Hello,

We sell classroom kits to nurseries and primary schools. We need a small table-top coding robot for children from four to eight: a white cube with an elephant's face. It reads our printed dot-code cards from below, stores the commands and drives them. It also follows printed lines, plays notes and speech, and shows its state in coloured light on both sides. We expect 20,000 a year.

Children will build on its roof. It needs at least 6 x 6 studs for the common small bricks (8 mm pitch, studs 4.85 mm across and 1.9 mm high) and must carry 100 g of bricks anywhere on them. Pulling a brick off with 20 N must not take the roof along. A teacher should be able to change the face without tools, as other animals will follow. The trunk should hold a loop of 1 mm cord and stand a 5 N tug.

It should drive at 90 mm/s or more, land within 2 mm on a 100 mm move, cross the edge of a 0.5 mm card, and turn on the spot inside a 110 mm circle on our mats. Our trays have room for 70 x 80 mm, 85 mm high. Please keep it under 160 g. It must run for an hour and charge by USB-C. One button must cut the drive, whatever the child's program is doing. Use is indoors, on tables and mats. EN 71-1 applies, including a child leaning on it with 110 N.

The factory cost should stay under 20 euros. The maker is a toy moulder whose assembly is hand work at benches, with screwdrivers and small presses. They have no welding and don't want wet glue on the line.

Could you send us a design that's ready for tooling?

Regards,
Head of product, classroom kits

# The design

**What the loads say**

I allow 140 g for the robot; with 100 g of bricks it is 240 g. Two driven wheels on one line let it turn on the spot, so it needs a third support. The hard cases are the card edge, the bricks on the last row and the 110 N lean.

For speed I take a 30 mm wheel at 65 rpm: π x 30 x 65 / 60 = 102 mm/s. Reaching that in 0.5 s takes 0.24 kg x 0.2 m/s² = 0.05 N.

**Where the axle can go**

A single ball at the front would sit in the middle of the line sensors. I use two 6 mm acetal balls, 43.6 mm apart, outside the sensor row and 30 mm ahead of the axle. A freely turning 6 mm ball climbing 0.5 mm needs 0.66 of its load as push. With bricks in the middle of the roof the balls carry about 73 g, so that is 0.48 N.

The axle lies 8 mm behind the body's middle. I estimate the centre of mass 10 mm ahead of it, partly because the cell stands across the front. Further back would be steadier under rear bricks, but the wheel slots already come within about 0.6 mm of the underside's edge. Another 2 mm leaves about 0.3 mm of plastic at the rounded rear corners. I keep 8 mm, which costs the last row of studs its balance.

**Steps instead of encoders**

A small DC motor would need an encoder on each side to hold 2 mm in 100. With a two-phase stepper the controller only counts the steps it sends, which costs less, so the price decides for it. The 15 mm type gives 0.55 mN m running at 83 mA a phase. The wheels need (0.05 + 0.48) N x 15 mm / 2 = 4.0 mN m each, before friction. Direct drive is hopeless. Two gear stages at 10:1 and about 81 % give 7.3 at most, with the motor's slow-speed 0.9 mN m; that moves the robot, but when blocked it would lose steps before its tyres slip. Three stages, 12:36, 12:36 and 12:40, make 30:1 and give 0.55 x 30 x 0.73 = 12 mN m.

A wheel turn is then 600 full steps, 0.16 mm each. With bricks in the middle of the roof, the tyres slip at about 10 mN m (1.64 N / 2 x 0.8 x 15 mm), so a blocked robot skids before the motor loses steps.

The teeth are module 0.4. A brass pinion drives an acetal gear, that a nylon one, and that the acetal output gear, so like never runs on like. The two middle gears turn on 1.5 mm steel pins held at both ends. The 2.95 mm output shaft runs in two bronze bushes.

**Two drives in a 60 mm cube**

Laid flat, each 35 mm long drive would either run out through the rear wall or put its motor where the card reader stands. I stand them upright, with each motor 19.3 mm above the axle and the two motors back to back, 0.8 mm apart. Motors, cases and tyres add up to 52.5 mm across. With slots and walls that makes the body 60 mm, and 60 mm has room for seven studs a side. Eight would leave only 1 mm a side in the tray.

One drive unit serves both sides, turned half round, which saves second moulds for gear case and plate.

**Power, boards and sound**

A round 18650 cell weighs about 45 g and would bring the robot to 166 g. A protected 8 x 30 x 42 mm pouch cell weighs 19 g and holds 1 Ah. At 2.5 W and 3.7 V that lasts about 1.5 hours. Its pocket leaves 1 mm for swelling, and a foam pad holds it down.

The main board lies just under the light band, with USB-C and button at the rear. Four infrared sensors sit on a small floor board behind a black shroud; the bought code reader stands behind them, then the speaker, facing down over three slots. A clear polycarbonate band carries light from four coloured lamps a side to its frosted rim.

The leads rise through a bay in the main board's edge and plug in from above, with 6 mm or more of slack. A ten-way flat cable climbs the front wall. No wire crosses a moving joint.

The button switches the supply of drivers and controller in hardware, so no program can overrule it.

**The lean, and what holds the housing**

Wall, bevel and floor are one ABS moulding: no separate floor, no seam and one tool less. At this volume injection moulding suits all the plastic pieces that the maker forms himself, and most pull straight.

A hand on the lid bends it by 0.2 mm, until four feet stand on the top cover. The cover's posts stand on the main board, over columns of the inner frame. The frame rests on the gear cases and, through two legs, on the balls. With 110 N in the middle each wheel takes 40 N. The axle's overhang from the middle of the outer bush is 3.35 mm: 40 x 3.35 / 2.52 mm³ = 53 N/mm², easy for steel.

**A face and roof that come off by hand**

Screws would need a tool, so the lid has four hooks with ramped barbs that catch under the top cover. I estimate 15 N to seat it, 27 N to lift it with a finger in a slot, and 30 N on an edge brick before it lets go. Only its front wall has a slot for the face's tongue. Turned round, the lid lands on the tongue, over 1.5 mm too high there for the nearer hooks to catch, so it fits only one way.

The face hooks a tongue over two pegs under the lid. Snaps alone would let a tug on the trunk pry at the lid, so a T behind the trunk drops 4.3 mm into a keyhole in the shell. The trunk is an open hook with a 1.1 mm throat. Its arm leans out toward the foot, where a hung loop comes to lie and the lever is short. At the throat, 5 N x 20 mm / 3.6 mm³ = 28 N/mm², and the 0.8 mm inside bend at the foot raises that to about 43, where ABS yields. That bend must be rounder or the arm thicker.

**Order at the bench**

1. Press bushes, pins, output gears and pinions; stack and close both drives; screw on the motors; press on the tyred wheels.
2. Into the shell from above: balls, speaker, shroud, floor board, reader and drives, then the frame, with two screws from below.
3. Cell, main board, plugs (the cell's last), button, band and cover. Four 25 mm screws from below close it.
4. Face, then lid.

Nothing is welded, and the only adhesive comes on the pads and the speaker's gasket. To change the cell, take off lid, face, cover, band and button, pull the plugs and the flat cable, and undo the main board.

**Check against the brief**

- Size: met, 60 x 70.5 x 74.1 mm over trunk and button, for 70 x 80 x 85.
- Turning circle: met, about 98 of 110 mm, set by the ears.
- Mass: 140 g estimated; weigh the first build.
- Studs: met, 7 x 6; the front row is left out.
- Speed: met by calculation, 102 mm/s against 90.
- 2 mm in 100 mm: to be tested. The steps are fine enough; tyre diameter and slip decide, so each robot is calibrated.
- Card edge: with bricks in the middle, torque and grip suffice on paper; to be tested. A seventh row of studs at the front would fail: with all 100 g there the balls would carry 153 g and need 1.0 N of push, and the tyres would grip with only 0.7 N. So the lid has none there. On the first row that it has, the push is 0.82 N and the grip 0.89 N, if the balls turn freely. With friction of 0.2 in their seats they need about their whole load: 0.72 N with bricks in the middle, but 1.2 N on the first row, which fails. Larger balls must be worked out and tested.
- 100 g anywhere: met on paper for standing and driving, but on the last row the robot rocks back. There 100 g x 16 mm beats 140 g x 10 mm. On its bare underside it would rock by 4.3 degrees, and the rear edge would catch on cards. Two domed feet under that edge, 0.7 mm off the table with the robot level, stop it at 2.5 degrees and keep the edge 0.6 mm up. They then carry about 50 g. When they reach a 0.5 mm card, the wheels already stand on it; that tilts the robot to 4.3 degrees and puts about 77 g on the feet. Sliding with friction of 0.3, they need 0.7 x 0.75 N = 0.53 N to climb it, while the tyres grip with 1.3 N. Line following and card reading with the robot rocked back are to be tested. One row further in it balances by only 2.5 mm. With the common centre of mass about 70 mm up, a ramp of 0.15 s would use 0.68 / 9.81 x 70 = 4.9 mm of that; the ramp of 0.5 s uses 1.4 mm.
- 20 N on a brick, and the face changed without tools: estimated as met; to be tested on first mouldings.
- Cord: the throat passes 1 mm with only 0.1 mm to spare; that and the 5 N tug are to be tested, once the bend is changed.
- One hour: 1.5 hours by calculation. USB-C: met.
- Cards, lines, sound and light: not shown yet. The controller's program has to be written, and the bought reader tried on your dot code.
- Stop button: missed on a table, met only with the robot held in the hand. On a table, 1.6 N at 54 mm height gives 86 N mm against 27 from the weight, and the robot moves or tips forward. It must become a rear key that is pressed downward, above one of the rear feet. Its lever, its way through the rear wall and a switch that is pushed from above have to be worked out.
- 110 N lean: estimated as met in the middle; to be tested, also with a lean that lasts. Over one wheel, that wheel takes nearly all 110 N instead of 40; over the rear feet, the shell's floor does. Gear plate, wheel and floor must be worked out for these. In plain ABS the gear plate above the motor's hole would start to creep at about 100 N. It is of ABS with 20 % glass, about 1.5 times as strong, which puts that at about 150 N. A weld line at the hole could take part of the gain, and the bush fit in this material has to be tried.
- EN 71-1 as a whole: to be tested.
- Cost: not costed; parts, mouldings and bench time must be added up against the 20 euros. Steppers without encoders, one drive for both sides and the one-piece shell serve it.

With a bare transistor bridge, a hung program could leave a full cell's 4.2 V on the speaker's 8 ohm coil, 2.2 W in a 0.5 W speaker, which the fuse would let pass. So the speaker has a class D amplifier with its own overcurrent cut-out. Its input comes through capacitors, and a steady signal gives no output. Its gain brings the controller's full swing to 1.94 V at the coil: 1.94² / 8 = 0.47 W. I want the cut-out and the supply's soft start measured on the first boards.

Not yet in the model that follows, so the design isn't ready for tooling:

- Stop key: no tool is cut before it is in.
- Its switch: it holds up the main board.
- Trunk: a rounder inside bend at its foot, or a thicker arm.
- Castors: larger balls, with their seats and legs.
- Lean over one wheel or the rear feet: whatever gear plate, wheel and floor turn out to need.

design.py (build123d, millimetres) builds the pieces and their assembly, and ends with product, the parts list, where each made piece names the folder of its shop programs. Its other words: bodies: what moves as one, the first standing still; joins: how the copies of a body hold; joints: a tree, each at 0 in the pose drawn; holds_by: the pair that keeps a setting, or hand, or load; stops: copies that meet at the end of a range; couples: gears, screws, belts and cables; followers: pushed along until they touch; rolls: how it runs on the floor; cables: drawn only; order: each copy with the way it comes from, and how far; show: about six seconds of the product at work; slack: loose by nature, but captive; along: threaded on before the wire is fixed; bends: pressed aside as the other moves; carries: the load of its use; yearly: how many are made in a year; spec: the ratings, loads, sizes and flows of such a product; drives: what moves each axis; tools: tool points with their payload. Part 1 of 2:

FILE: design.py
"""Elephant-faced cube coding robot: two stepper-driven wheels, card reader, line sensors, brick lid."""
import math

from build123d import *


# Mouldings in general
DRAFT = 0.6
SLOPE = math.tan(math.radians(DRAFT))
SHUT_OFF = 3  # degrees, where the steel of a mould shuts on steel
WALL = 1.6
RIB = 1  # lips, fences and ribs
PLAY = 0.1  # round what only locates
SLIP = 0.15  # between a moulded peg and its moulded hole
LEAD_IN = 0.3
ROOT_R = 0.5  # inside corners
GRIP = 0.08  # on knurls and crush flats in plastic
PLUG_GRIP = 0.015  # of a bought plug in its socket

# Body: a rounded square whose sides are two facets that meet in a faint crease
BODY = 60
CORNER = 9.5
FACET = 1
BASE_Z = 1.5  # ground clearance: the bevel hides wheels and castors
BEVEL_Z, BEVEL_BLEND = 6.4, 0.6  # the bevel's top, and how far its blend into the wall reaches each way
BAND_Z = 56.1
COVER_Z = 58.3
LID_Z = 64.1
BEVEL_SIDE, BEVEL_END = 2.1, 1.7  # the underside's edges, from the full plan
BEVEL_CORNERS = (8, 10.5)  # front, rear
SHOULDER = (0, 0.33, 1.1)  # the cover's inset at its foot, middle and top
FLOOR_Z = BASE_Z + WALL
LIP_H = 1.3

# Lid, for small building bricks: 8 mm pitch, 4.85 mm studs
LID_INSET = 1.5
LID_WALL = 1.8
LID_TOP = 72.2
STUDS, STUD_PITCH, STUD_D, STUD_H = 7, 8, 4.85, 1.9  # seven across; the front row is left out, as bricks there would overload the castors
STUD_BORE = 2.9
FRONT_SLOT = (16, 13.8, 2.9)  # foot, top, height; the rear has none, so that the lid fits only one way round
SIDE_SLOT = (14, 2.7)
LID_RIBS, LID_RIB_T, LID_RIB_H = 10, 1.1, 2.5  # from the middle, thick, high
LID_FOOT, LID_FOOT_GAP = 4, 0.2  # where the ribs cross, feet pass a hand's weight to the cover
GUIDE_FROM, GUIDE_H = 16, 3  # corner ribs of the cover that locate the lid
HOOKS = [(sx * 2 * STUD_PITCH, sy * 2 * STUD_PITCH) for sx in (-1, 1) for sy in (-1, 1)]  # each under a stud
HOOK_W, HOOK_T, HOOK_LEDGE = 7, 1.3, 3.6  # the arm, and the width of the ledge that it catches under
HOOK_POINT, HOOK_GAP, HOOK_FUNNEL = (0.4, 1.5), 0.25, 1  # pointed tips find chamfered windows from 1.2 aside
LEDGE_Z, BARB, BARB_LAND, BARB_W = 59.1, 0.7, 0.25, 1.35  # a conical mould pin forms each barb through its stud
BARB_LEAD, BARB_RAMP = 20, 60  # degrees: 15 N seats the lid; it holds 30 N on an edge brick, and a finger in a slot lifts it with 27
HOOK_FACE = 2 * STUD_PITCH - 0.5
BARB_CREST = LEDGE_Z - BARB / math.tan(math.radians(BARB_RAMP))
HOOK_TIP = BARB_CREST - BARB_LAND - (BARB + HOOK_GAP) / math.tan(math.radians(BARB_LEAD))

# Faceplate
FACE_Y = -30.2  # its back
FACE_T = 2
EAR_T = 1
EDGE_R = 0.45
FACE_TOP = 65.5
TRUNK_W = 7.5
FACE_CORNERS = [(23.4, FACE_TOP, 7), (20.1, 36, 8), (TRUNK_W / 2, 27.6, 3)]  # x, z, radius: brow, cheek, chin
EAR_X, EAR_Z, EAR_W, EAR_H, EAR_R = 24.6, 51.5, 10, 25.4, 3
SLIT_Z, SLIT_PITCH, SLIT_W, SLITS = 36.6, 3, 1.2, (7.2, 11, 7.2)
TRUNK_ROOT, TRUNK_FOOT, TRUNK_KNEE = 21.1, 7, 28.5  # heights
TRUNK_T, TRUNK_HEEL = 1.7, 2.5  # thickness, radius of the two bends
TRUNK_OUT, TRUNK_GAP = -38.5, 1.1  # its foot reaches so far; its knee stands so far off the face
TRUNK_FLARE, TRUNK_LIP = 22, 2.1  # degrees, length
TONGUE_W, TONGUE_RIDGE = 9.6, (1, 0.25)  # a low ridge runs along its middle
TONGUE_END, TONGUE_Z = -8, 63.3  # it lies in a channel of the cover
TONGUE_PEGS, TONGUE_PEG_D = [(-2.2, -11), (2.2, -11)], 2.2
TONGUE_PRESSER = -20.5  # the lid's rib that holds the tongue down
ANCHOR_Z, ANCHOR_H = 9.7, 4  # a T behind the trunk drops into a keyhole, so that a pull on the trunk goes into the shell
ANCHOR_NECK, ANCHOR_W, ANCHOR_T = 2.4, 5.2, 1.4
ANCHOR_Y = WALL + (BAND_Z - ANCHOR_Z) * SLOPE + PLAY - BODY / 2  # the face of its head that bears on the shell
ANCHOR_DROP = ANCHOR_H + 2 * SLIP

# Running gear, under the body
AXLE_Y = 8
WHEEL_D = 30
AXLE_Z = WHEEL_D / 2
TRACK = 49.5
TYRE_W, TYRE_T, TYRE_R = 3, 2.5, 1.2  # rim and tyre run 0.75 clear of the gear case
TYRE_STRETCH = 0.3
BEAD_W, BEAD_H = 1.2, 0.8  # the tyre snaps over the bead
LUGS, LUG_W = 5, 2.5  # the tyre's lugs drive through gaps in the bead
WEB = 1.2  # of wheel and gear case
HUB_D = 6.4
WHEEL_HOLES, WHEEL_HOLE_D, WHEEL_HOLE_R = 5, 4.5, 7.2
WELL_GAP, WELL_LONG = 0.7, 24.4  # beside the tyre; its slot
CASTORS, BALL_D = [(-21.8, -22), (21.8, -22)], 6  # each ball is shut in between a seat in the floor and a leg of the frame
BALL_SEAT, BALL_SEAT_TOP = BALL_D + 0.25, 4  # its mouth in the underside is 0.5 narrower than the ball
BALL_LEG = (5, 2.2)  # a T: its bar, and its stem toward the middle
FEET, FOOT_R, FOOT_Z = [(-15.5, 24), (15.5, 24)], 10, 0.7  # domes that catch the robot when it rocks back; level, they clear a 0.5 card
FOOT_CORE = (4, 2.8)  # a hollow above each keeps the floor's thickness even

# Screws: 2 mm thread-forming
SCREW, SCREW_HEAD, PILOT, CLEAR, HEAD_ROOM = 2, 3.8, 1.6, 2.3, 4.3
SHORT_SCREW, CASE_SCREW = 8, 25
POST_D = 4.6
TOWER_D = HEAD_ROOM + 2 * RIB
TOWERS = [(-17, -10), (17, -10), (-8, 23.9), (8, 23.9)]
TOWER_SEAT, SPIGOT_D, SPIGOT_H = 3.5, 3.9, 1
PIER_BACK = 26.9  # the rear towers are hollow piers of the rear wall, cored out this far
PEG_D, PEG_POST, PEG_HOLE = 1.6, 2.8, 1.8

# Drive, along its own z from the motor's face toward the wheel; the axle is at x = y = 0
MODULE, PRESSURE, SHIFT, BACKLASH = 0.4, 20, 0.3, 0.04
PINION_TEETH, GEAR_TEETH, OUTPUT_TEETH = 12, 36, 40  # 3 x 3 x 10/3 = 30:1
STAGE = MODULE * (PINION_TEETH + GEAR_TEETH) / 2
LAST_STAGE = MODULE * (PINION_TEETH + OUTPUT_TEETH) / 2
FIRST_RISE = math.radians(10)  # keeps the motor's pinion 0.75 clear of the second gear's tips, and the first pinion 0.65 clear of the output gear's
SECOND_AT = (STAGE / 2, math.sqrt(LAST_STAGE**2 - (STAGE / 2) ** 2))
FIRST_AT = (SECOND_AT[0] - STAGE * math.cos(FIRST_RISE), SECOND_AT[1] + STAGE * math.sin(FIRST_RISE))
MOTOR_AT = (0, FIRST_AT[1] + math.sqrt(STAGE**2 - FIRST_AT[0] ** 2))
DRIVE_X = 11.4
PLATE_T, CASE_FLOOR, CASE_OUT = 1.3, 8.7, 10
CASE_W, CASE_BELOW, CASE_ABOVE, CASE_R = 27.8, 10, 24.8, 2.3
CASE_PEGS = [(s * (CASE_W / 2 - CASE_R), CASE_R - CASE_BELOW) for s in (-1, 1)]
CASE_PEG_H = 2.8
KEY_X, KEY_W, KEY_H = 9, 3, 1.4  # tabs of the plate that enter the shell's floor and the frame
GEAR_W, GEAR_PLANES, GEAR_HUB = 1.8, (1.7, 4, 6.4), 3.4
GEAR_GATE, GATE_POCKET = (4.4, 0), (3, 0.5)  # across and deep: it sinks the gate's vestige below the web
PINION_W, END_PLAY = 2.4, 0.3
PIN_D, PIN_L, PIN_BOSS = 1.5, 10, 3.6
PIN_GRIP = 0.03  # enough to keep the pins in the case until the plate's blind seats shut them in
BUSH_BORE, BUSH_D, BUSH_L, BUSH_PROUD, BUSH_LIP, BUSH_BOSS = 3, 5, 3, 0.2, 0.7, 7.6
AXLE_D, AXLE_FLATS, AXLE_FROM, AXLE_L, FLATS_L = 2.95, 2.4, -1.2, 17, 3.3
KNURL_D, KNURL, WHEEL_KNURL_D = 3.06, (2.8, 7), 2.85  # straight knurls at their mean diameter; crests stand 0.1 more across
COLLAR_D, COLLAR_T = 4, 0.8  # the output gear is pressed home against it, and it runs on the outer bush
COLLAR_TOP = CASE_FLOOR - BUSH_PROUD - END_PLAY / 2
COLLAR_Z = COLLAR_TOP - COLLAR_T
GEAR_BORE = PIN_D + PLAY
OUTPUT_HUB, OUTPUT_BORE = 5, KNURL_D - GRIP
AXLE_END = AXLE_FROM + AXLE_L
TYRE_MIDDLE = TRACK / 2 - DRIVE_X
# Stepper, 15 mm can with a two-eared flange
MOTOR_D, MOTOR_L, MOTOR_FLANGE, MOTOR_PILOT, MOTOR_SHAFT, MAGNET_D = 15, 11, 0.6, 6, 1.5, 8
PINION_BORE = MOTOR_SHAFT - 0.02
MOTOR_EARS = [(s * 10.5, MOTOR_AT[1]) for s in (-1, 1)]
MOTOR_EAR_W = 4.4
TERMINAL, TERMINAL_Z, TERMINAL_Y = (5.2, 2.4, 5), -5.5, 9.3

# Frame and cell
DECK_Z, DECK_T = AXLE_Z + CASE_ABOVE, 1.5
DECK_TOP = DECK_Z + DECK_T
DECK_W, DECK_FRONT, DECK_REAR, DECK_CORNERS = 47.4, -27.1, 27.2, (2.5, 4)
MOTOR_WINDOW = (2 * (DRIVE_X + PLATE_T + PLAY), 12.4)  # the deck spares the plates where the motors' holes weaken them
CELL_L, CELL_W, CELL_T, CELL_BOARD = 42, 30, 8, 4
PAD, PAD_R, PAD_X = (26, 8, 4), 2, 4  # free size; squeezed by 30 % between main board and cell
POCKET_Z, POCKET_WALL = 17.1, 1.2
FRAME_R = POCKET_WALL / 2  # in the corners between its walls
POCKET_X, POCKET_FRONT, POCKET_REAR = CELL_L / 2 + 0.6, -25, -16  # the cell may swell by an eighth
POCKET_Y = (POCKET_FRONT + POCKET_REAR) / 2
POCKET_FLOOR = POCKET_Z + POCKET_WALL
LEAD_SLOT, LEAD_SLOT_Z = 5, 31.8
READER_RIBS, READER_RIB_END = 2.8, -7.5
WIRE_HOLE, WIRE_HOLE_D = (0, -3), 6.4
BEAM_X, BEAM_TOP = 20.3, 46.1  # ribs over the gear cases' outer walls
LEG_W = 6  # each leg hangs from a hollow pier on the pocket's back

# Main board and what stands on it: x, y of a socket's mouth, and its turn
BOARD_Z, BOARD_T = 51.1, 1.6
BOARD_TOP = BOARD_Z + BOARD_T
BOARD_W, BOARD_FRONT, BOARD_REAR, BOARD_R = 50, -25, 28.2, 6
BOARD_SCREWS, BOARD_PINS = [(-15.5, 16.5), (0, -10.5)], [(15.5, 16.5), (-5.4, -7.6)]
BAY_X, BAY_Y, BAY_W = 5, 1, 6  # the leads rise in a bay that is open to the board's edge, and plug in from above
LAMP_X, LAMP_ROW = 21.5, [-21, -7.5, 7.5, 21]  # four a side; the antenna lies between the middle two
LAMPS = [(side * LAMP_X, side * y) for side in (-1, 1) for y in LAMP_ROW]
CHARGE_LAMP_Y = 24  # one in each rear corner
PIPE_T, PIPE_L, PIPE_Z = 1.8, 3, 54.1  # a light pipe of the band hangs over each lamp
USB_TAB = (12, 28.6)  # width and reach of the board under the charging socket
USB_AT = (0, 29.9, 0)
EXPANSION_AT = (-15, 27.6, 0)
SOCKET_COLUMNS, SOCKET_ROW = (16, 8), BAY_W / 2 + 2.3
MOTOR_SOCKETS = [(x, BAY_Y + SOCKET_ROW, 0) for x in SOCKET_COLUMNS]
CELL_SOCKET, SPEAKER_SOCKET = [(x, BAY_Y - SOCKET_ROW, 180) for x in SOCKET_COLUMNS]
RIBBON_X, RIBBON_Y = -9.5, -27.5  # the flat cable climbs the front wall here
RIBBON_SOCKETS = [(RIBBON_X, -22.2, 180), (RIBBON_X, -17, 180)]  # on floor board and main board
USB = (8.94, 6.8, 3.2)  # USB Type-C receptacle: width, depth, height
SH4, SH3, SH2 = [(ways + 2, 4.25, 2.95) for ways in (4, 3, 2)]  # JST SH, 1.0 pitch
FFC10 = (8.1, 5.6, 2)  # flat cable socket, 0.5 pitch
PLUG_OUT, PLUG_IN = 2, 3
THIN_WIRE, CELL_WIRE, BEND = 0.6, 0.8, 3.3  # AWG 30 and 28; bend radius in diameters
SWITCH, PLUNGER, TRAVEL = (4.5, 2.6, 3.3), (2, 0.85, 1.2), 0.2
CAP_X, CAP_W, CAP_H, CAP_FLANGE, CAP_FLANGE_T = 15, 7, 3, 10, 1.2
CAP_PLAY = 0.2  # between inner flange and shell, so that no tolerance holds the switch down
CAP_STROKE = 0.8  # the switch clicks at 0.5; then the cap's head lands on the shell
CAP_PAD = (6, CAP_H, 2)  # EPDM, 50 Shore A: takes up the rest of the stroke, so the switch bears 6 N at most
CAP_Z = BOARD_TOP + SWITCH[2] / 2
CAP_BACK = BODY / 2 - WALL - (BAND_Z - CAP_Z + CAP_H / 2) * SLOPE - CAP_PLAY - CAP_FLANGE_T
CAP_HEAD = BODY / 2 - (BAND_Z - CAP_Z - CAP_H / 2) * SLOPE + CAP_STROKE - CAP_BACK
SWITCH_AT = (CAP_X, CAP_BACK - CAP_PAD[2] - PLUNGER[1], 0)
NOTCHES = [(USB_AT[0], 9.6), (EXPANSION_AT[0], 8.4), (CAP_X, CAP_W + 0.4)]  # x, width
NOTCH_Z = BOARD_TOP - SLIP
RISER = BOARD_W / 2 + 1  # the cell's lead climbs here, and the flat cable passes the board's edge

# Underside: floor board, shroud, code reader, speaker
SENSOR_Z, SENSOR_T = 4.7, 1
SENSOR_TOP = SENSOR_Z + SENSOR_T
SENSOR_BOARD, SENSOR_Y = (38, 10.6), -20.7
SENSORS, SENSOR_PITCH, SENSOR_CELL, SENSOR_EYE = 4, 5.5, (4.3, 6.2), 3.6
SHROUD, SHROUD_FLANGE = (23.2, 8.4), 10
FRAME_SCREWS, FRAME_SCREW_SEAT = [(-9.5, -11), (9.5, -11)], 3.3  # 5.5 behind the cell, so that no screw of any length can reach it
SENSOR_EAR = 7  # the floor board reaches back to each of them
SENSOR_PEGS = [(-14, -24), (14, -24)]
READER_SOCKET = (15.5, -19.6, 90)
READER_Y, READER_W, READER_NOSE = -10, 9, 6.5
SPEAKER_Z, SPEAKER_SEAT = 4, 5.7
SPEAKER_D, SPEAKER_H, SPEAKER_RIM, SPEAKER_GASKET = 20, 4, 1.6, 0.5
SPEAKER_TRAY, SPEAKER_PADS = 2.5, 3.3  # depths
SPEAKER_FLOOR, SPEAKER_CUP, SPEAKER_DOME, SPEAKER_VENT = 14.6, 10, 7, 1.6  # diameters
SPEAKER_TAGS = (SPEAKER_FLOOR + SPEAKER_CUP) / 4
GRILLE, GRILLE_W, GRILLE_PITCH = (12.6, 16.4, 12.6), 3, 4.6  # wide slots that run fore and aft, where no wheel stands in the sound's way

UP = (Align.CENTER, Align.CENTER, Align.MIN)
DOWN = (Align.CENTER, Align.CENTER, Align.MAX)
CENTRE = [(0, 0)]


# Features that the pieces share

def plan(inset, z, ends=None, corners=None):
    """The body's outline at height z, drawn in by inset."""
    side, reach = BODY / 2 - inset, BODY / 2 - (ends or inset)
    corner = side - reach * math.tan(math.radians(FACET))
    with BuildSketch(Plane.XY.offset(z)) as outline:
        Polygon((side, 0), (corner, reach), (-corner, reach), (-side, 0), (-corner, -reach), (corner, -reach), align=None)
        for end, radius in zip((0, -1), corners or (CORNER - inset,) * 2):
            fillet(outline.vertices().group_by(Axis.Y)[end], radius)
    return outline.sketch


def oblong(x0, x1, y0, y1, z, radius=0):
    with BuildSketch(Plane.XY.offset(z)) as shape:
        with Locations(((x0 + x1) / 2, (y0 + y1) / 2)):
            Rectangle(abs(x1 - x0), abs(y1 - y0))
        if radius:
            fillet(shape.vertices(), radius)
    return shape.sketch


def block(x0, x1, y0, y1, z0, z1, radius=0, mode=Mode.ADD):
    extrude(oblong(x0, x1, y0, y1, z0, radius), z1 - z0, dir=(0, 0, 1), mode=mode)


def rib(x0, x1, y0, y1, root, tip, radius=0, mode=Mode.ADD, draft=DRAFT):
    """A rib or pocket with these sizes at its tip, and draft toward its root."""
    more = abs(tip - root) * math.tan(math.radians(draft))
    (x0, x1), (y0, y1) = sorted((x0, x1)), sorted((y0, y1))
    extrude(oblong(x0 - more, x1 + more, y0 - more, y1 + more, root, radius and radius + more), tip - root, taper=draft, mode=mode)


def rounds(spots, d, z0, z1, d1=None, mode=Mode.ADD):
    """Cylinders or cones along z: d across at z0, d1 at z1."""
    (low, low_d), (high, high_d) = sorted(((z0, d), (z1, d if d1 is None else d1)))
    with Locations(*[(x, y, low) for x, y in spots]):
        if low_d == high_d:
            Cylinder(d / 2, high - low, align=UP, mode=mode)
        else:
            Cone(low_d / 2, high_d / 2, high - low, align=UP, mode=mode)


def posts(spots, d, root, tip, mode=Mode.ADD):
    """Posts or cored holes, d across at the tip, with draft."""
    rounds(spots, d + 2 * abs(tip - root) * SLOPE, root, tip, d, mode)


def flares(spots, d, root, tip):
    """Fillets round the roots of such posts."""
    r, up = d / 2 + abs(tip - root) * SLOPE - 0.02, math.copysign(ROOT_R, tip - root)
    with BuildPart(mode=Mode.PRIVATE) as flare:
        with BuildSketch(Plane.XZ):
            Polygon((0, 0), (r + ROOT_R, 0), (r + ROOT_R, up), (0, up), align=None)
            with Locations((r + ROOT_R, up)):
                Circle(ROOT_R, mode=Mode.SUBTRACT)
        revolve(axis=Axis.Z)
    with Locations(*[(x, y, root) for x, y in spots]):
        add(flare.part)


def hollow(mouth, depth, taper=DRAFT):
    """A drafted hollow from this outline, with a fillet round its floor."""
    with BuildPart(mode=Mode.PRIVATE) as room:
        extrude(mouth, abs(depth), taper=taper)
        fillet(room.edges().group_by(Axis.Z)[-1], ROOT_R)
    add(room.part if depth > 0 else room.part.mirror(Plane(mouth.face())), mode=Mode.SUBTRACT)


def pegs(spots, d, root, tip):
    neck = tip - math.copysign(LEAD_IN, tip - root)
    rounds(spots, d, root, neck)
    rounds(spots, d, neck, tip, d - 2 * LEAD_IN)


def bores(spots, d, mouth, end):
    rounds(spots, d, mouth, end, mode=Mode.SUBTRACT)
    rounds(spots, d + 2 * LEAD_IN, mouth, mouth + math.copysign(LEAD_IN, end - mouth), d, Mode.SUBTRACT)


def crush_seats(spots, d, grip, flats, mouth, end):
    """Seats for a metal pin or bush: it crushes a few flats in a bore that is otherwise clear of it."""
    with BuildPart(mode=Mode.PRIVATE) as seat:
        with BuildSketch(Plane.XY.offset(mouth)):
            Circle((d + PLAY) / 2)
            RegularPolygon((d - grip) / 2, flats, major_radius=False, mode=Mode.INTERSECT)
        extrude(amount=end - mouth)
    with Locations(*spots):
        add(seat.part, mode=Mode.SUBTRACT)
    rounds(spots, d + 2 * LEAD_IN, mouth, mouth + math.copysign(LEAD_IN + PLAY, end - mouth), d - 2 * PLAY, Mode.SUBTRACT)


def pilots(spots, mouth, end):
    """Cored holes for thread-forming screws, PILOT across at half their depth."""
    more = abs(end - mouth) * SLOPE
    rounds(spots, PILOT + more, mouth, end, PILOT - more, Mode.SUBTRACT)
    rounds(spots, PILOT + 2 * LEAD_IN, mouth, mouth + math.copysign(LEAD_IN, end - mouth), PILOT, Mode.SUBTRACT)


def teeth(count, z):
    """An involute gear's outline with a tooth on +x. Pinions are shifted out, and wheels in by as much."""
    shift, pressure = SHIFT if count == PINION_TEETH else -SHIFT, math.radians(PRESSURE)
    pitch = MODULE * count / 2
    base, root, tip = pitch * math.cos(pressure), pitch + MODULE * (shift - 1.25), pitch + MODULE * (shift + 1)
    thick = MODULE * (math.pi / 2 + 2 * shift * math.tan(pressure)) - BACKLASH

    def flank(tooth, radius, side):
        roll = math.acos(min(base / radius, 1))
        half = thick / (2 * pitch) + math.tan(pressure) - pressure - math.tan(roll) + roll
        angle = tooth * 2 * math.pi / count + side * half
        return radius * math.cos(angle), radius * math.sin(angle)

    with BuildSketch(Plane.XY.offset(z)) as gear:
        with BuildLine():
            for k in range(count):
                ThreePointArc(*[flank(k, r, -1) for r in (root, pitch, tip)])
                Line(flank(k, tip, -1), flank(k, tip, 1))
                ThreePointArc(*[flank(k, r, 1) for r in (tip, pitch, root)])
                Line(flank(k, root, 1), flank(k + 1, root, -1))
        make_face()
    return gear.sketch


# Housing

def bevel_plan(share, z, inset):
    """An outline that lies this share of the way from the wall's to the underside's."""
    wall = (BAND_Z - z) * SLOPE
    side, ends = (wall + share * (edge - wall) + inset for edge in (BEVEL_SIDE, BEVEL_END))
    return plan(side, z, ends, [(1 - share) * (CORNER - wall) + share * r - inset for r in BEVEL_CORNERS])


def tub(inset=0):
    """The shell's outer form, wall and bevel in one skin; or that form drawn in by inset."""
    rise, blend_top = BEVEL_Z - BASE_Z, BEVEL_Z + BEVEL_BLEND
    share, cove = BEVEL_BLEND / rise, inset / 2

    def slope(z, more=0):
        return bevel_plan((BEVEL_Z - z) / rise, z, inset + more)

    with BuildPart() as form:
        if cove:  # rounds the inside corner between floor and bevel
            loft([slope(BASE_Z + inset + cove * k**2, cove * (1 - k) ** 2) for k in (0, 0.5, 1)])
        loft([slope(BASE_Z + inset + cove), slope(BEVEL_Z - BEVEL_BLEND)], ruled=True)
        loft([bevel_plan(share * k**2, blend_top - 2 * k * BEVEL_BLEND, inset) for k in (1, 0.5, 0)])
        loft([bevel_plan(0, z, inset) for z in (blend_top, BAND_Z)], ruled=True)
    return form.part


def pier(at, width, back, root, tip):
    """A D-shaped column round a case screw, with these sizes at its tip."""
    more = (tip - root) * SLOPE
    with BuildPart() as column:
        with BuildSketch(Plane.XY.offset(root)) as outline:
            with Locations(at):
                Circle(width / 2 + more)
                Rectangle(width + 2 * more, back + more - at[1], align=(Align.CENTER, Align.MIN))
            fillet(outline.vertices().group_by(Axis.Y)[-1], 2 * ROOT_R)
        extrude(amount=tip - root, taper=DRAFT)
    return column.part


def floor_fittings():
    """What stands on the shell's floor, before its holes are cored"""
    bed, seat = AXLE_Z - CASE_BELOW, DECK_Z - TOWER_SEAT
    with BuildPart() as fittings:
        for side in (-1, 1):
            # A fence round each wheel's slot is also the gear case's bed; pockets take the gear plate's keys
            block(side * (DRIVE_X + CASE_FLOOR), side * BODY / 2, AXLE_Y - WELL_LONG / 2 - RIB, AXLE_Y + WELL_LONG / 2 + RIB, FLOOR_Z, bed)
            for y in (AXLE_Y - KEY_X, AXLE_Y + KEY_X):
                for more, mode in ((PLAY + RIB, Mode.ADD), (PLAY, Mode.SUBTRACT)):
                    block(side * (DRIVE_X - more), side * (DRIVE_X + PLATE_T + more), y - KEY_W / 2 - more, y + KEY_W / 2 + more, FLOOR_Z, bed, mode=mode)
        # Towers for the case screws
        posts(TOWERS[:2], TOWER_D, FLOOR_Z, DECK_Z)
        flares(TOWERS[:2], TOWER_D, FLOOR_Z, DECK_Z)
        add([pier(at, TOWER_D, BODY / 2 + WALL, FLOOR_Z, DECK_Z) for at in TOWERS[2:]])
        block(-BODY, BODY, DECK_REAR, BODY, seat + WALL, DECK_Z, mode=Mode.SUBTRACT)
        rounds(CASTORS, BALL_SEAT + 2 * RIB, FLOOR_Z, BALL_SEAT_TOP)
        # Floor board: screw seats, tied to the reader's pocket and the front towers, and pegs
        rounds(FRAME_SCREWS, TOWER_D, FLOOR_Z, SENSOR_Z)
        for x, y in FRAME_SCREWS:
            block(math.copysign(READER_W / 2 + RIB, x), math.copysign(TOWERS[1][0] - TOWER_D / 2 + RIB / 2, x), y - RIB, y + 2 * RIB, FLOOR_Z, SENSOR_Z - 2 * PLAY)
        rounds(SENSOR_PEGS, PEG_POST, FLOOR_Z, SENSOR_Z)
        pegs(SENSOR_PEGS, PEG_D, SENSOR_Z, SENSOR_TOP + LEAD_IN)
        # Code reader's pocket
        for half, mode in ((READER_W / 2 + PLAY + RIB, Mode.ADD), (READER_W / 2 + PLAY, Mode.SUBTRACT)):
            block(-half, half, READER_Y - half, READER_Y + half, FLOOR_Z, SENSOR_Z - 2 * PLAY, 0.5, mode)
        # Speaker's ring seat
        rounds([(0, AXLE_Y)], SPEAKER_D + 2 * (PLAY + RIB), FLOOR_Z, SPEAKER_SEAT)
        bores([(0, AXLE_Y)], SPEAKER_D + 2 * PLAY, SPEAKER_SEAT, SPEAKER_Z)
        rounds([(0, AXLE_Y)], SPEAKER_D - 2 * SPEAKER_RIM, FLOOR_Z, SPEAKER_Z, mode=Mode.SUBTRACT)
    return fittings.part


def rear_notches():
    """Openings for the charging socket, the expansion socket and the button"""
    with BuildPart() as notches:
        for x, width in NOTCHES:
            rib(x - width / 2, x + width / 2, BODY / 2 - 2 * WALL, BODY, BAND_Z, NOTCH_Z, draft=SHUT_OFF)
        fillet(notches.edges().filter_by(Axis.Y).group_by(Axis.Z)[0], ROOT_R)
        half = USB_TAB[0] / 2 + RIB + LEAD_IN
        rib(-half, half, BODY / 2 - 2 * WALL, USB_TAB[1] + SLIP, BAND_Z, BOARD_Z - 2 * LEAD_IN, ROOT_R)  # relief for the board's tab
    return notches.part


def keyhole():
    """It takes the faceplate's anchor, and the trunk hides it"""
    shoulder = ANCHOR_Z + ANCHOR_DROP - SLIP
    with BuildPart() as hole:
        for width, z0, z1 in ((ANCHOR_NECK, ANCHOR_Z - SLIP, shoulder), (ANCHOR_W, shoulder, shoulder + ANCHOR_DROP)):
            block(-width / 2 - SLIP, width / 2 + SLIP, -BODY, ANCHOR_Y + LEAD_IN, z0, z1)
        chamfer(hole.edges().filter_by(Axis.Y).filter_by_position(Axis.Z, shoulder - PLAY, shoulder + PLAY).sort_by_distance((0, 0, 0))[:2], LEAD_IN)
    return hole.part


def rear_feet():
    """Two shallow domes under the rear edge"""
    with BuildPart() as feet:
        with Locations(*[(x, y, FOOT_Z + FOOT_R) for x, y in FEET]):
            Sphere(FOOT_R)
        block(-BODY, BODY, -BODY, BODY, BASE_Z + PLAY, BODY, mode=Mode.SUBTRACT)
    return feet.part


def make_shell():
    """Wall, bevel and floor are one moulding, with no seam."""
    seat = DECK_Z - TOWER_SEAT
    well_in, well_out = TRACK / 2 - TYRE_W / 2 - WELL_GAP, TRACK / 2 + TYRE_W / 2 + WELL_GAP
    with BuildPart() as room:
        add(tub(WALL))
        add(floor_fittings(), mode=Mode.SUBTRACT)
    with BuildPart() as shell:
        add(tub())
        add([room.part, rear_notches(), keyhole()], mode=Mode.SUBTRACT)
        add(rear_feet())
        rounds(FEET, FOOT_CORE[0], FLOOR_Z, FLOOR_Z + FOOT_Z - BASE_Z, FOOT_CORE[1], Mode.SUBTRACT)
        # Underside: wheel slots, castor seats, screw holes, windows for line sensors and code reader, sound slots
        for side in (-1, 1):
            rib(side * well_in, side * well_out, AXLE_Y - WELL_LONG / 2, AXLE_Y + WELL_LONG / 2, BEVEL_Z, BASE_Z, 2, Mode.SUBTRACT)
        with Locations(*[(x, y, BALL_D / 2) for x, y in CASTORS]):
            Sphere(BALL_SEAT / 2, arc_size2=0, align=DOWN, mode=Mode.SUBTRACT)
        bores(CASTORS, BALL_SEAT, BALL_SEAT_TOP, BALL_D / 2)
        posts(TOWERS[:2], HEAD_ROOM, BASE_Z, seat, Mode.SUBTRACT)
        add([pier(at, HEAD_ROOM, PIER_BACK, BASE_Z, seat) for at in TOWERS[2:]], mode=Mode.SUBTRACT)
        bores(TOWERS, SPIGOT_D + 2 * PLAY, DECK_Z, DECK_Z - SPIGOT_H)
        rounds(TOWERS, CLEAR, seat, DECK_Z, mode=Mode.SUBTRACT)
        rounds(FRAME_SCREWS, HEAD_ROOM, BASE_Z, FRAME_SCREW_SEAT, mode=Mode.SUBTRACT)
        rounds(FRAME_SCREWS, CLEAR, FRAME_SCREW_SEAT, SENSOR_Z, mode=Mode.SUBTRACT)
        x, y = SHROUD[0] / 2 + PLAY, SHROUD[1] / 2 + PLAY
        block(-x, x, SENSOR_Y - y, SENSOR_Y + y, BASE_Z, FLOOR_Z, 1, Mode.SUBTRACT)
        bores([(0, READER_Y)], READER_NOSE + 2 * PLAY, FLOOR_Z, BASE_Z)
        with BuildSketch(Plane.XY.offset(BASE_Z)):
            for k, length in enumerate(GRILLE):
                with Locations(((k - len(GRILLE) // 2) * GRILLE_PITCH, AXLE_Y)):
                    SlotOverall(length, GRILLE_W, rotation=90)
        extrude(amount=WALL, mode=Mode.SUBTRACT)
    return shell.part


def band_opening(half, z):
    far = BODY / 2 - WALL - PLAY - RIB - 0.5
    return oblong(-half, half, -far, far, z, half - LAMP_X + 3)


def make_light_band():
    """A clear light guide with a frosted rim."""
    lip, near, far = WALL + PLAY, LAMP_X - PIPE_T / 2, LAMP_X + PIPE_T / 2
    with BuildPart() as band:
        extrude(plan(0, BAND_Z), COVER_Z - BAND_Z)
        extrude(plan(lip, COVER_Z), LIP_H, taper=5)
        extrude(plan(lip, BAND_Z), -LIP_H, taper=5)
        for z, way in ((COVER_Z, 1), (BAND_Z, -1)):
            extrude(plan(lip + RIB + 2 * PLAY, z), way * LIP_H, mode=Mode.SUBTRACT)
        block(-LAMP_X, LAMP_X, 0, BODY / 2, BAND_Z - LIP_H, BAND_Z, mode=Mode.SUBTRACT)  # clears the rear sockets
        # A polished 45 degree face along each side turns the pipes' light outward; each lamp's fans out over 18 mm of rim
        extrude(band_opening(near, BAND_Z), COVER_Z - BAND_Z, mode=Mode.SUBTRACT)
        loft([band_opening(near, COVER_Z - PIPE_T), band_opening(far, COVER_Z)], ruled=True, mode=Mode.SUBTRACT)
        for side in (-1, 1):
            for first, last in zip(LAMP_ROW, LAMP_ROW[:-1] + [CHARGE_LAMP_Y]):
                block(side * near, side * far, first - PIPE_L / 2, last + PIPE_L / 2, PIPE_Z, BAND_Z)
    return band.part


def make_top_cover():
    ceiling, guide, ledge = LID_Z - WALL, LID_INSET + LID_WALL + 2 * PLAY, HOOK_FACE + HOOK_GAP
    with BuildPart() as cover:
        # Four corner ribs locate the lid
        extrude(plan(guide, LID_Z), GUIDE_H, taper=DRAFT)
        chamfer(cover.edges().group_by(Axis.Z)[-1], LEAD_IN)
        extrude(plan(guide + WEB, LID_Z), GUIDE_H, mode=Mode.SUBTRACT)
        block(-GUIDE_FROM, GUIDE_FROM, -BODY, BODY, LID_Z, LID_TOP, mode=Mode.SUBTRACT)
        block(-BODY, BODY, -GUIDE_FROM, GUIDE_FROM, LID_Z, LID_TOP, mode=Mode.SUBTRACT)
        loft([plan(inset, COVER_Z + k * (LID_Z - COVER_Z) / 2) for k, inset in enumerate(SHOULDER)])
        hollow(plan(WALL, COVER_Z), ceiling - COVER_Z, 3)
        posts(TOWERS, POST_D, ceiling, BOARD_TOP)
        flares(TOWERS, POST_D, ceiling, BOARD_TOP)
        pilots(TOWERS, BOARD_TOP, ceiling)
        # A chamfered window and a ledge for each of the lid's hooks
        for x, y in HOOKS:
            side, half, back = math.copysign(1, x), HOOK_W / 2 + LEAD_IN, HOOK_FACE - HOOK_T - BARB - LEAD_IN
            rib(side * ledge, side * (ledge + WALL), y - HOOK_LEDGE / 2, y + HOOK_LEDGE / 2, ceiling, LEDGE_Z)
            block(side * back, side * ledge, y - half, y + half, ceiling - ROOT_R, LID_Z, mode=Mode.SUBTRACT)
            mouth = oblong(side * (back - HOOK_FUNNEL), side * (ledge + HOOK_FUNNEL), y - half - HOOK_FUNNEL, y + half + HOOK_FUNNEL, LID_Z)
            extrude(mouth, -HOOK_FUNNEL, taper=45, mode=Mode.SUBTRACT)
        # A channel with two pegs takes the faceplate's tongue
        half = TONGUE_W / 2 + PLAY
        block(-half - WALL, half + WALL, WALL - BODY / 2, TONGUE_END + WALL, TONGUE_Z - WALL, ceiling)
        block(-half, half, -BODY / 2, TONGUE_END + PLAY, TONGUE_Z, LID_Z, mode=Mode.SUBTRACT)
        pegs(TONGUE_PEGS, TONGUE_PEG_D - SLIP, TONGUE_Z, FACE_TOP)
    return cover.part


def lid_slots():
    foot, top, height = FRONT_SLOT
    with BuildPart() as slots:
        with BuildSketch(Plane.XZ.offset(BODY / 2 - 3 * LID_WALL)) as front:
            Polygon((-foot / 2, LID_Z), (foot / 2, LID_Z), (top / 2, LID_Z + height), (-top / 2, LID_Z + height), align=None)
            fillet(front.vertices().group_by(Axis.Y)[-1], 0.5)
        extrude(amount=BODY / 2)
        for side in (-1, 1):
            rib(side * (BODY / 2 - 3 * LID_WALL), side * BODY, -SIDE_SLOT[0] / 2, SIDE_SLOT[0] / 2, LID_Z, LID_Z + SIDE_SLOT[1])
    return slots.part


def hook_pins():
    """The ways from four studs' bores down to the barbs: cones with a flat against the hook's arm"""
    ceiling = LID_TOP - WALL
    tip = STUD_BORE - 2 * (ceiling - BARB_CREST) * math.tan(math.radians(SHUT_OFF))
    with BuildPart() as ways:
        rounds(HOOKS, STUD_BORE, ceiling, LID_TOP)
        rounds(HOOKS, tip, BARB_CREST, ceiling, STUD_BORE)
        extrude(oblong(-HOOK_FACE, HOOK_FACE, -BODY, BODY, BARB_CREST), LID_TOP - BARB_CREST, taper=DRAFT, mode=Mode.SUBTRACT)
    return ways.part


def make_stud_lid():
    ceiling, reach = LID_TOP - WALL, BODY / 2 - LID_INSET - LID_WALL / 2
    with BuildPart() as stud:
        Cylinder(STUD_D / 2, STUD_H, align=UP)
        Cylinder(STUD_BORE / 2, STUD_H, align=UP, mode=Mode.SUBTRACT)
        fillet(stud.edges().group_by(Axis.Z)[-1], 0.15)
    with BuildPart() as lid:
        extrude(plan(LID_INSET, LID_Z), LID_TOP - LID_Z, taper=DRAFT)
        fillet(lid.edges().group_by(Axis.Z)[-1], 0.2)
        hollow(plan(LID_INSET + LID_WALL, LID_Z), ceiling - LID_Z)
        extrude(plan(LID_INSET + LID_WALL - LEAD_IN, LID_Z), 2 * LEAD_IN, taper=30, mode=Mode.SUBTRACT)
        add(lid_slots(), mode=Mode.SUBTRACT)
        for at in (-LID_RIBS, LID_RIBS):
            rib(at - LID_RIB_T / 2, at + LID_RIB_T / 2, -reach, reach, ceiling, ceiling - LID_RIB_H)
            rib(-reach, reach, at - LID_RIB_T / 2, at + LID_RIB_T / 2, ceiling, ceiling - LID_RIB_H)
        for x, y in [(sx * LID_RIBS, sy * LID_RIBS) for sx in (-1, 1) for sy in (-1, 1)]:
            for a, b in ((LID_FOOT, LID_RIB_T), (LID_RIB_T, LID_FOOT)):
                rib(x - a / 2, x + a / 2, y - b / 2, y + b / 2, ceiling, LID_Z + LID_FOOT_GAP)
        for x, y in HOOKS:
            side, half, land = math.copysign(1, x), HOOK_W / 2, BARB_CREST - BARB_LAND
            arm = (side * (HOOK_FACE - HOOK_T), side * HOOK_FACE, y - half, y + half)
            point = (side * (HOOK_FACE - HOOK_T + HOOK_POINT[0]), side * HOOK_FACE, y - half + HOOK_POINT[1], y + half - HOOK_POINT[1])
            rib(*arm, ceiling, land)
            loft([oblong(*point, HOOK_TIP), oblong(*arm, land)], ruled=True)
        add(hook_pins(), mode=Mode.SUBTRACT)
        for x, y in HOOKS:
            out, back = HOOK_FACE + HOOK_GAP + BARB, HOOK_FACE - PLAY
            root = BARB_CREST + (out - back) / math.tan(math.radians(BARB_RAMP))
            barb = [(back, HOOK_TIP), (HOOK_FACE, HOOK_TIP), (out, BARB_CREST - BARB_LAND), (out, BARB_CREST), (back, root)]
            with BuildSketch(Plane.XZ.offset(-y)):
                Polygon(*[(math.copysign(r, x), z) for r, z in barb], align=None)
            extrude(amount=BARB_W / 2, both=True)
        rib(-TONGUE_W / 2, TONGUE_W / 2, TONGUE_PRESSER - RIB / 2, TONGUE_PRESSER + RIB / 2, ceiling, FACE_TOP + TONGUE_RIDGE[1])
        with Locations((0, STUD_PITCH / 2, LID_TOP)):
            with GridLocations(STUD_PITCH, STUD_PITCH, STUDS, STUDS - 1):
                add(stud.part)
    return lid.part


def trunk_line():
    """The trunk from the side, as (y, z): down the stem's back, up the outer face, round the lip and back inside."""
    front, flare = FACE_Y - FACE_T, math.radians(TRUNK_FLARE)
    knee = front - TRUNK_GAP - TRUNK_T
    lip = (knee - TRUNK_LIP * math.sin(flare), TRUNK_KNEE + TRUNK_LIP * math.cos(flare))
    lip_back = (lip[0] + TRUNK_T * math.cos(flare), lip[1] + TRUNK_T * math.sin(flare))
    inner_foot = TRUNK_OUT + TRUNK_T + (knee - TRUNK_OUT) * TRUNK_T / (TRUNK_KNEE - TRUNK_FOOT)
    return [(FACE_Y, TRUNK_ROOT), (FACE_Y, TRUNK_FOOT), (TRUNK_OUT, TRUNK_FOOT), (knee, TRUNK_KNEE), lip, lip_back,
            (knee + TRUNK_T, TRUNK_KNEE + 0.2), (inner_foot, TRUNK_FOOT + TRUNK_T), (front, TRUNK_FOOT + TRUNK_T), (front, TRUNK_ROOT)]


def make_faceplate():
    back = Plane.XZ.offset(-FACE_Y)
    with BuildPart() as trunk:
        with BuildSketch(Plane.YZ) as side:
            Polygon(*trunk_line()[::-1], align=None)
            fillet(side.vertices().filter_by_position(Axis.Y, TRUNK_FOOT - PLAY, TRUNK_FOOT + PLAY), TRUNK_HEEL)
            fillet(side.vertices().filter_by_position(Axis.Y, TRUNK_FOOT + TRUNK_T - PLAY, TRUNK_FOOT + TRUNK_T + PLAY), TRUNK_HEEL - TRUNK_T)
        extrude(amount=TRUNK_W / 2, both=True)
        tip = trunk.faces().sort_by(Axis.Z)[-1]
        fillet([e for e in tip.edges() if e.length < TRUNK_W / 2], 1.8)
        flanks = [e for e in trunk.edges() if abs(e.center().X) > TRUNK_W / 4 and abs(e.length - TRUNK_T) > 0.01 and abs(e.center().Z - TRUNK_ROOT) > 0.01]
        fillet(flanks, EDGE_R)
    with BuildPart() as face:
        with BuildSketch(back) as outline:
            half = [(x, z) for x, z, _ in FACE_CORNERS] + [(TRUNK_W / 2, TRUNK_ROOT)]
            Polygon(*[(-x, z) for x, z in half], *half[::-1], align=None)
            for _, z, radius in FACE_CORNERS:
                fillet(outline.vertices().filter_by_position(Axis.Y, z - 0.01, z + 0.01), radius)
        extrude(amount=FACE_T)
        fillet([e for e in face.faces().sort_by(Axis.Y)[0].edges() + face.faces().sort_by(Axis.Y)[-1].edges() if e.center().Z > TRUNK_ROOT + 0.01], EDGE_R)
        with BuildSketch(back):
            for k, length in enumerate(SLITS):
                with Locations((0, SLIT_Z + (k - 1) * SLIT_PITCH)):
                    SlotOverall(length, SLIT_W)
        extrude(amount=FACE_T, mode=Mode.SUBTRACT)
        fillet([e for wire in face.faces().sort_by(Axis.Y)[0].inner_wires() for e in wire.edges()], 0.2)
    with BuildPart() as ear:
        with BuildSketch(back):
            with Locations((EAR_X, EAR_Z)):
                RectangleRounded(EAR_W, EAR_H, EAR_R)
        extrude(amount=EAR_T)
        fillet(ear.edges().filter_by(Axis.Y, reverse=True), 0.35)
    with BuildPart() as faceplate:
        add([face.part, trunk.part, ear.part, ear.part.mirror(Plane.YZ)])
        # The tongue lies on the cover and hooks over two pegs under the lid
        thin = (TONGUE_END - FACE_Y) * SLOPE
        loft([tongue_section(FACE_Y - FACE_T / 2, 0), tongue_section(TONGUE_END, thin)], ruled=True)
        with BuildSketch(Plane.YZ):  # fillet under its root
            with Locations((FACE_Y - PLAY, TONGUE_Z + PLAY)):
                Rectangle(ROOT_R + PLAY, ROOT_R + PLAY, align=(Align.MIN, Align.MAX))
            with Locations((FACE_Y + ROOT_R, TONGUE_Z - ROOT_R)):
                Circle(ROOT_R, mode=Mode.SUBTRACT)
        extrude(amount=TONGUE_W / 2 - PLAY, both=True)
        rounds(TONGUE_PEGS, TONGUE_PEG_D, TONGUE_Z, FACE_TOP, mode=Mode.SUBTRACT)
        with BuildSketch(back):
            with BuildLine():
                SagittaArc((-TONGUE_RIDGE[0] / 2, FACE_TOP), (TONGUE_RIDGE[0] / 2, FACE_TOP), TONGUE_RIDGE[1])
                Line((TONGUE_RIDGE[0] / 2, FACE_TOP), (-TONGUE_RIDGE[0] / 2, FACE_TOP))
            make_face()
        extrude(amount=TONGUE_END - FACE_Y, dir=(0, 1, 0))
        add(anchor())
    return faceplate.part


def anchor():
    """The T behind the trunk"""
    with BuildPart() as tee:
        block(-ANCHOR_W / 2, ANCHOR_W / 2, ANCHOR_Y, ANCHOR_Y + ANCHOR_T, ANCHOR_Z, ANCHOR_Z + ANCHOR_H)
        chamfer(tee.faces().sort_by(Axis.Y)[-1].edges() + [tee.edges().group_by(Axis.Y)[0].sort_by(Axis.Z)[0]], LEAD_IN)
        block(-ANCHOR_NECK / 2, ANCHOR_NECK / 2, FACE_Y, ANCHOR_Y + LEAD_IN, ANCHOR_Z, ANCHOR_Z + ANCHOR_H)
    return tee.part


def tongue_section(y, less):
    with BuildSketch(Plane.XZ.offset(-y)) as section:
        with Locations((0, FACE_TOP)):
            Rectangle(TONGUE_W - 2 * less, FACE_TOP - TONGUE_Z - less, align=(Align.CENTER, Align.MAX))
        fillet(section.vertices().group_by(Axis.Y)[-1], EDGE_R)
    return section.sketch


# Inside the body

def lead_slot():
    with BuildPart() as slot:
        rib(POCKET_X - RIB, BODY, POCKET_Y - LEAD_SLOT / 2, POCKET_Y + LEAD_SLOT / 2, DECK_TOP, LEAD_SLOT_Z, draft=SHUT_OFF)
    return slot.part


def leg_hollows(wall):
    with BuildPart() as rooms:
        for x, y in FRAME_SCREWS:
            rib(x - LEG_W / 2 + wall, x + LEG_W / 2 - wall, POCKET_REAR + wall + LEAD_IN, y + LEG_W / 2 - wall, DECK_TOP, POCKET_Z + wall, FRAME_R + PLAY)
        fillet(rooms.edges().group_by(Axis.Z)[0], FRAME_R)
    return rooms.part


def hanger_outline(z):
    """Under the deck: the cell's pocket, two piers for the legs that hold the floor board down, and two ribs that hold the reader."""
    more = (z - POCKET_Z) * SLOPE
    wall, rear = POCKET_WALL + more, POCKET_REAR + POCKET_WALL + more
    with BuildSketch(Plane.XY.offset(z)) as outline:
        add(oblong(-POCKET_X - wall, POCKET_X + wall, POCKET_FRONT - wall, rear, 0, FRAME_R + wall))
        for x, y in FRAME_SCREWS:
            add(oblong(x - LEG_W / 2 - more, x + LEG_W / 2 + more, POCKET_Y, y + LEG_W / 2 + more, 0, FRAME_R + wall))
        for x in (-READER_RIBS, READER_RIBS):
            add(oblong(x - RIB / 2 - more, x + RIB / 2 + more, POCKET_Y, READER_RIB_END + more, 0, LEAD_IN + more))
        fillet([v for v in outline.vertices() if abs(v.Y - rear) < PLAY and abs(v.X) < POCKET_X - RIB], RIB - more)
    return outline.sketch


def beam_outline(z):
    """On the deck: ribs that carry the wheels' load to the columns."""
    (column, fore), (_, aft), half = TOWERS[1], TOWERS[3], RIB / 2 + (BEAM_TOP - z) * SLOPE
    x = BEAM_X + RIB / 2
    with BuildSketch(Plane.XY.offset(z)) as outline:
        add(oblong(-x - half, x + half, fore - half, aft + half, 0, 2 * FRAME_R + half))
        add(oblong(half - x, x - half, fore + half, aft - half, 0, 2 * FRAME_R - half), mode=Mode.SUBTRACT)
        add(oblong(-column, column, fore - RIB, fore + RIB, 0), mode=Mode.SUBTRACT)
    return outline.sketch

def make_frame():
    with BuildPart() as cell_room:
        rib(-POCKET_X, POCKET_X, POCKET_FRONT, POCKET_REAR, DECK_TOP, POCKET_FLOOR, FRAME_R + PLAY)
        fillet(cell_room.edges().group_by(Axis.Z)[0], FRAME_R)
    with BuildPart() as frame:
        with BuildSketch(Plane.XY.offset(DECK_Z)) as deck:
            add(oblong(-DECK_W / 2, DECK_W / 2, DECK_FRONT, DECK_REAR, 0))
            for end, radius in zip((0, -1), DECK_CORNERS):
                fillet(deck.vertices().group_by(Axis.Y)[end], radius)
        extrude(amount=DECK_T)
        for outline, root, tip in ((hanger_outline, DECK_Z, POCKET_Z), (beam_outline, DECK_TOP, BEAM_TOP)):
            loft([outline(root), outline(tip)], ruled=True)
            fillet(frame.faces().filter_by(Plane.XY).filter_by_position(Axis.Z, root - PLAY, root + PLAY)[0].inner_wires()[0].edges(), FRAME_R)
        add([cell_room.part, lead_slot(), leg_hollows(WEB)], mode=Mode.SUBTRACT)
        posts(FRAME_SCREWS, POST_D, POCKET_Z, SENSOR_TOP)
        flares(FRAME_SCREWS, POST_D, POCKET_Z, SENSOR_TOP)
        pilots(FRAME_SCREWS, SENSOR_TOP, POCKET_Z)
        # Two legs under the pocket's ends bear on the castor balls
        for x, y in CASTORS:
            rib(x - WEB / 2, x + WEB / 2, y - BALL_LEG[0] / 2, y + BALL_LEG[0] / 2, POCKET_Z, BALL_D)
            rib(x - math.copysign(BALL_LEG[1], x), x, y - WEB / 2, y + WEB / 2, POCKET_Z, BALL_D)
        # Columns for the case screws, posts and pins for the main board
        posts(TOWERS + BOARD_SCREWS, POST_D, DECK_TOP, BOARD_Z)
        flares(TOWERS + BOARD_SCREWS, POST_D, DECK_TOP, BOARD_Z)
        pegs(TOWERS, SPIGOT_D, DECK_Z, DECK_Z - SPIGOT_H + PLAY)
        posts(TOWERS, CLEAR - PLAY, BOARD_Z, DECK_Z - SPIGOT_H, Mode.SUBTRACT)
        pilots(BOARD_SCREWS, BOARD_Z, BOARD_Z - SHORT_SCREW)
        posts(BOARD_SCREWS, CLEAR, DECK_Z, BOARD_Z - SHORT_SCREW - WEB, Mode.SUBTRACT)
        posts(BOARD_PINS, PEG_POST, DECK_TOP, BOARD_Z)
        flares(BOARD_PINS, PEG_POST, DECK_TOP, BOARD_Z)
        pegs(BOARD_PINS, PEG_D, BOARD_Z, BOARD_TOP + LEAD_IN)
        block(-MOTOR_WINDOW[0] / 2, MOTOR_WINDOW[0] / 2, AXLE_Y - MOTOR_WINDOW[1] / 2, AXLE_Y + MOTOR_WINDOW[1] / 2, DECK_Z, DECK_TOP, 0.5, Mode.SUBTRACT)
        rounds([WIRE_HOLE], WIRE_HOLE_D, DECK_Z, DECK_TOP, mode=Mode.SUBTRACT)
        for side in (-1, 1):
            for way in (-1, 1):
                y = AXLE_Y + way * KEY_X
                block(side * (DRIVE_X - PLAY), side * (DRIVE_X + PLATE_T + PLAY), y - KEY_W / 2 - PLAY, y + KEY_W / 2 + PLAY, DECK_Z, DECK_TOP, mode=Mode.SUBTRACT)
    return frame.part


def sensor_spots():
    return [((k - (SENSORS - 1) / 2) * SENSOR_PITCH, SENSOR_Y) for k in range(SENSORS)]


def make_sensor_shroud():
    (x, y), nose = (size / 2 for size in SHROUD), BASE_Z + PLAY
    with BuildPart() as shroud:
        block(-x, x, SENSOR_Y - y, SENSOR_Y + y, nose, FLOOR_Z, 1)
        chamfer(shroud.edges().group_by(Axis.Z)[0], LEAD_IN)
        block(-x, x, SENSOR_Y - SHROUD_FLANGE / 2, SENSOR_Y + SHROUD_FLANGE / 2, FLOOR_Z, SENSOR_Z, 1)
        for at, _ in sensor_spots():
            for depth, z in ((SENSOR_CELL[1], nose + WEB), (SENSOR_EYE, nose)):
                block(at - SENSOR_CELL[0] / 2, at + SENSOR_CELL[0] / 2, SENSOR_Y - depth / 2, SENSOR_Y + depth / 2, z, SENSOR_Z, 0.4, Mode.SUBTRACT)
    return shroud.part


def make_button_cap():
    """Along z from its back; it floats in its notch, kept in by its flange and stopped by its head."""
    with BuildPart() as cap:
        with BuildSketch(Plane.XZ) as side:
            with Locations((0, CAP_HEAD)):
                Rectangle(CAP_FLANGE, CAP_FLANGE_T, align=(Align.CENTER, Align.MIN))
            fillet(side.vertices().group_by(Axis.Y)[-1], 0.8)
            Rectangle(CAP_W, CAP_HEAD, align=(Align.CENTER, Align.MIN))
            Rectangle(CAP_FLANGE, CAP_FLANGE_T, align=(Align.CENTER, Align.MIN))
        extrude(amount=CAP_H / 2, both=True)
        fillet(cap.edges().filter_by(Axis.X).group_by(Axis.Z)[-1], LEAD_IN)
    return cap.part


def make_button_pad():
    with BuildPart() as pad:
        block(-CAP_PAD[0] / 2, CAP_PAD[0] / 2, -CAP_PAD[1] / 2, CAP_PAD[1] / 2, 0, CAP_PAD[2], RIB)
    return pad.part


def make_foam_pad():
    with BuildPart() as pad:
        block(-PAD[0] / 2, PAD[0] / 2, -PAD[1] / 2, PAD[1] / 2, 0, PAD[2], PAD_R)
    return pad.part


def make_main_board():
    with BuildPart() as board:
        block(-BOARD_W / 2, BOARD_W / 2, BOARD_FRONT, BOARD_REAR, 0, BOARD_T, BOARD_R)
        with BuildSketch():
            half, reach = USB_TAB[0] / 2, USB_TAB[1]
            Polygon((-half, reach), (-half - RIB, BOARD_REAR), (half + RIB, BOARD_REAR), (half, reach), align=None)
        extrude(amount=BOARD_T)
        fillet(board.edges().filter_by(Axis.Z).filter_by_position(Axis.X, -USB_TAB[0], USB_TAB[0]), 1)
        block(BAY_X, BODY, BAY_Y - BAY_W / 2, BAY_Y + BAY_W / 2, 0, BOARD_T, 1.5, Mode.SUBTRACT)
        fillet(board.edges(Select.LAST).filter_by(Axis.Z).group_by(Axis.X)[-1], 1)
        rounds(TOWERS + BOARD_SCREWS, CLEAR, 0, BOARD_T, mode=Mode.SUBTRACT)
        rounds(BOARD_PINS, PEG_HOLE, 0, BOARD_T, mode=Mode.SUBTRACT)
    return board.part


def make_floor_board():
    x, y = (size / 2 for size in SENSOR_BOARD)
    with BuildPart() as board:
        with BuildSketch() as outline:
            add(oblong(-x, x, SENSOR_Y - y, SENSOR_Y + y, 0))
            for at, screw in FRAME_SCREWS:
                add(oblong(at - SENSOR_EAR / 2, at + SENSOR_EAR / 2, SENSOR_Y, screw + SENSOR_EAR / 2, 0))
            fillet(outline.vertices(), 1)
        extrude(amount=SENSOR_T)
        rounds(FRAME_SCREWS, CLEAR, 0, SENSOR_T, mode=Mode.SUBTRACT)
        rounds(SENSOR_PEGS, PEG_HOLE, 0, SENSOR_T, mode=Mode.SUBTRACT)
    return board.part


# The drive

def case_outline(inset, z):
    return oblong(inset - CASE_W / 2, CASE_W / 2 - inset, inset - CASE_BELOW, CASE_ABOVE - inset, z, CASE_R - inset)


def bush_seat(face, way):
    """A boss on the far side of the wall at face, with a seat and a shoulder for a bush."""
    floor = face + way * (BUSH_L - BUSH_PROUD)
    posts(CENTRE, BUSH_BOSS, face + way * RIB, floor + way * BUSH_LIP)
    crush_seats(CENTRE, BUSH_D, GRIP, 12, face, floor)
    rounds(CENTRE, BUSH_BORE + 0.6, floor, floor + way * BUSH_LIP, mode=Mode.SUBTRACT)


def make_gear_case():
    with BuildPart() as case:
        extrude(case_outline(0, PLATE_T), CASE_OUT - PLATE_T, taper=DRAFT)
        fillet(case.edges().group_by(Axis.Z)[-1], 0.6)
        with BuildSketch(Plane.XY.offset(PLATE_T), mode=Mode.PRIVATE) as room:
            add(case_outline(WEB, 0))
            with Locations(*CASE_PEGS):
                Circle(CASE_R, mode=Mode.SUBTRACT)
            for x, y in MOTOR_EARS:
                with Locations((x + math.copysign(2, x), y)):
                    SlotCenterToCenter(4, 2 * SCREW + 0.2, mode=Mode.SUBTRACT)
            offset(amount=-ROOT_R - 2 * PLAY)
            offset(amount=ROOT_R + 2 * PLAY)
        hollow(room.sketch, CASE_FLOOR - PLATE_T)
        pilots(MOTOR_EARS, PLATE_T, CASE_FLOOR)
        bores(CASE_PEGS, PEG_D, PLATE_T, PLATE_T + CASE_PEG_H)
        rounds(CASE_PEGS, PEG_D, PLATE_T + CASE_PEG_H, CASE_FLOOR, PEG_D - 2 * PLAY, Mode.SUBTRACT)
        bush_seat(CASE_FLOOR, 1)
        rounds([FIRST_AT, SECOND_AT], PIN_BOSS, CASE_OUT, PIN_L + RIB + PLAY)
        crush_seats([FIRST_AT, SECOND_AT], PIN_D, PIN_GRIP, 3, CASE_FLOOR, PIN_L + 2 * PLAY)
    return case.part


def make_gear_plate():
    with BuildPart() as plate:
        with BuildSketch():
            add(case_outline(0, 0))
            for x in (-KEY_X, KEY_X):
                with Locations((x, (CASE_ABOVE - CASE_BELOW) / 2)):
                    RectangleRounded(KEY_W, CASE_ABOVE + CASE_BELOW + 2 * KEY_H, 0.6)
        extrude(amount=PLATE_T)
        pegs(CASE_PEGS, PEG_D - SLIP, PLATE_T, PLATE_T + CASE_PEG_H)
        bush_seat(PLATE_T, -1)
        bores([MOTOR_AT], MOTOR_PILOT + PLAY, 0, PLATE_T)
        rounds(MOTOR_EARS, CLEAR, 0, PLATE_T, mode=Mode.SUBTRACT)
        rounds([FIRST_AT, SECOND_AT], PIN_BOSS, 0, -RIB)
        for at, plane in zip((FIRST_AT, SECOND_AT), GEAR_PLANES):  # each gear runs against a boss round its pin
            rounds([at], GEAR_HUB, PLATE_T, plane - END_PLAY / 2)
            bores([at], PIN_D + PLAY / 2, plane - END_PLAY / 2, 0)
    return plate.part


def gate_pocket(face, way):
    across, deep = GATE_POCKET
    rounds([GEAR_GATE], across, face, face + way * deep, across - deep, Mode.SUBTRACT)


def compound_gear(plane):
    """A wheel in this plane and a pinion in the next, on a hub that reaches to the case's floor."""
    low, high = GEAR_PLANES[plane], CASE_FLOOR - END_PLAY / 2
    with BuildPart() as gear:
        rounds(CENTRE, GEAR_HUB, low, high)
        extrude(teeth(GEAR_TEETH, low), GEAR_W)
        extrude(teeth(PINION_TEETH, low + GEAR_W), PINION_W)
        rounds(CENTRE, GEAR_BORE, low, high, mode=Mode.SUBTRACT)
        rounds(CENTRE, GEAR_BORE + LEAD_IN, high, high - LEAD_IN, GEAR_BORE, Mode.SUBTRACT)
        gate_pocket(low, 1)
    return gear.part


def make_first_gear():
    return compound_gear(0)


def make_second_gear():
    return compound_gear(1)
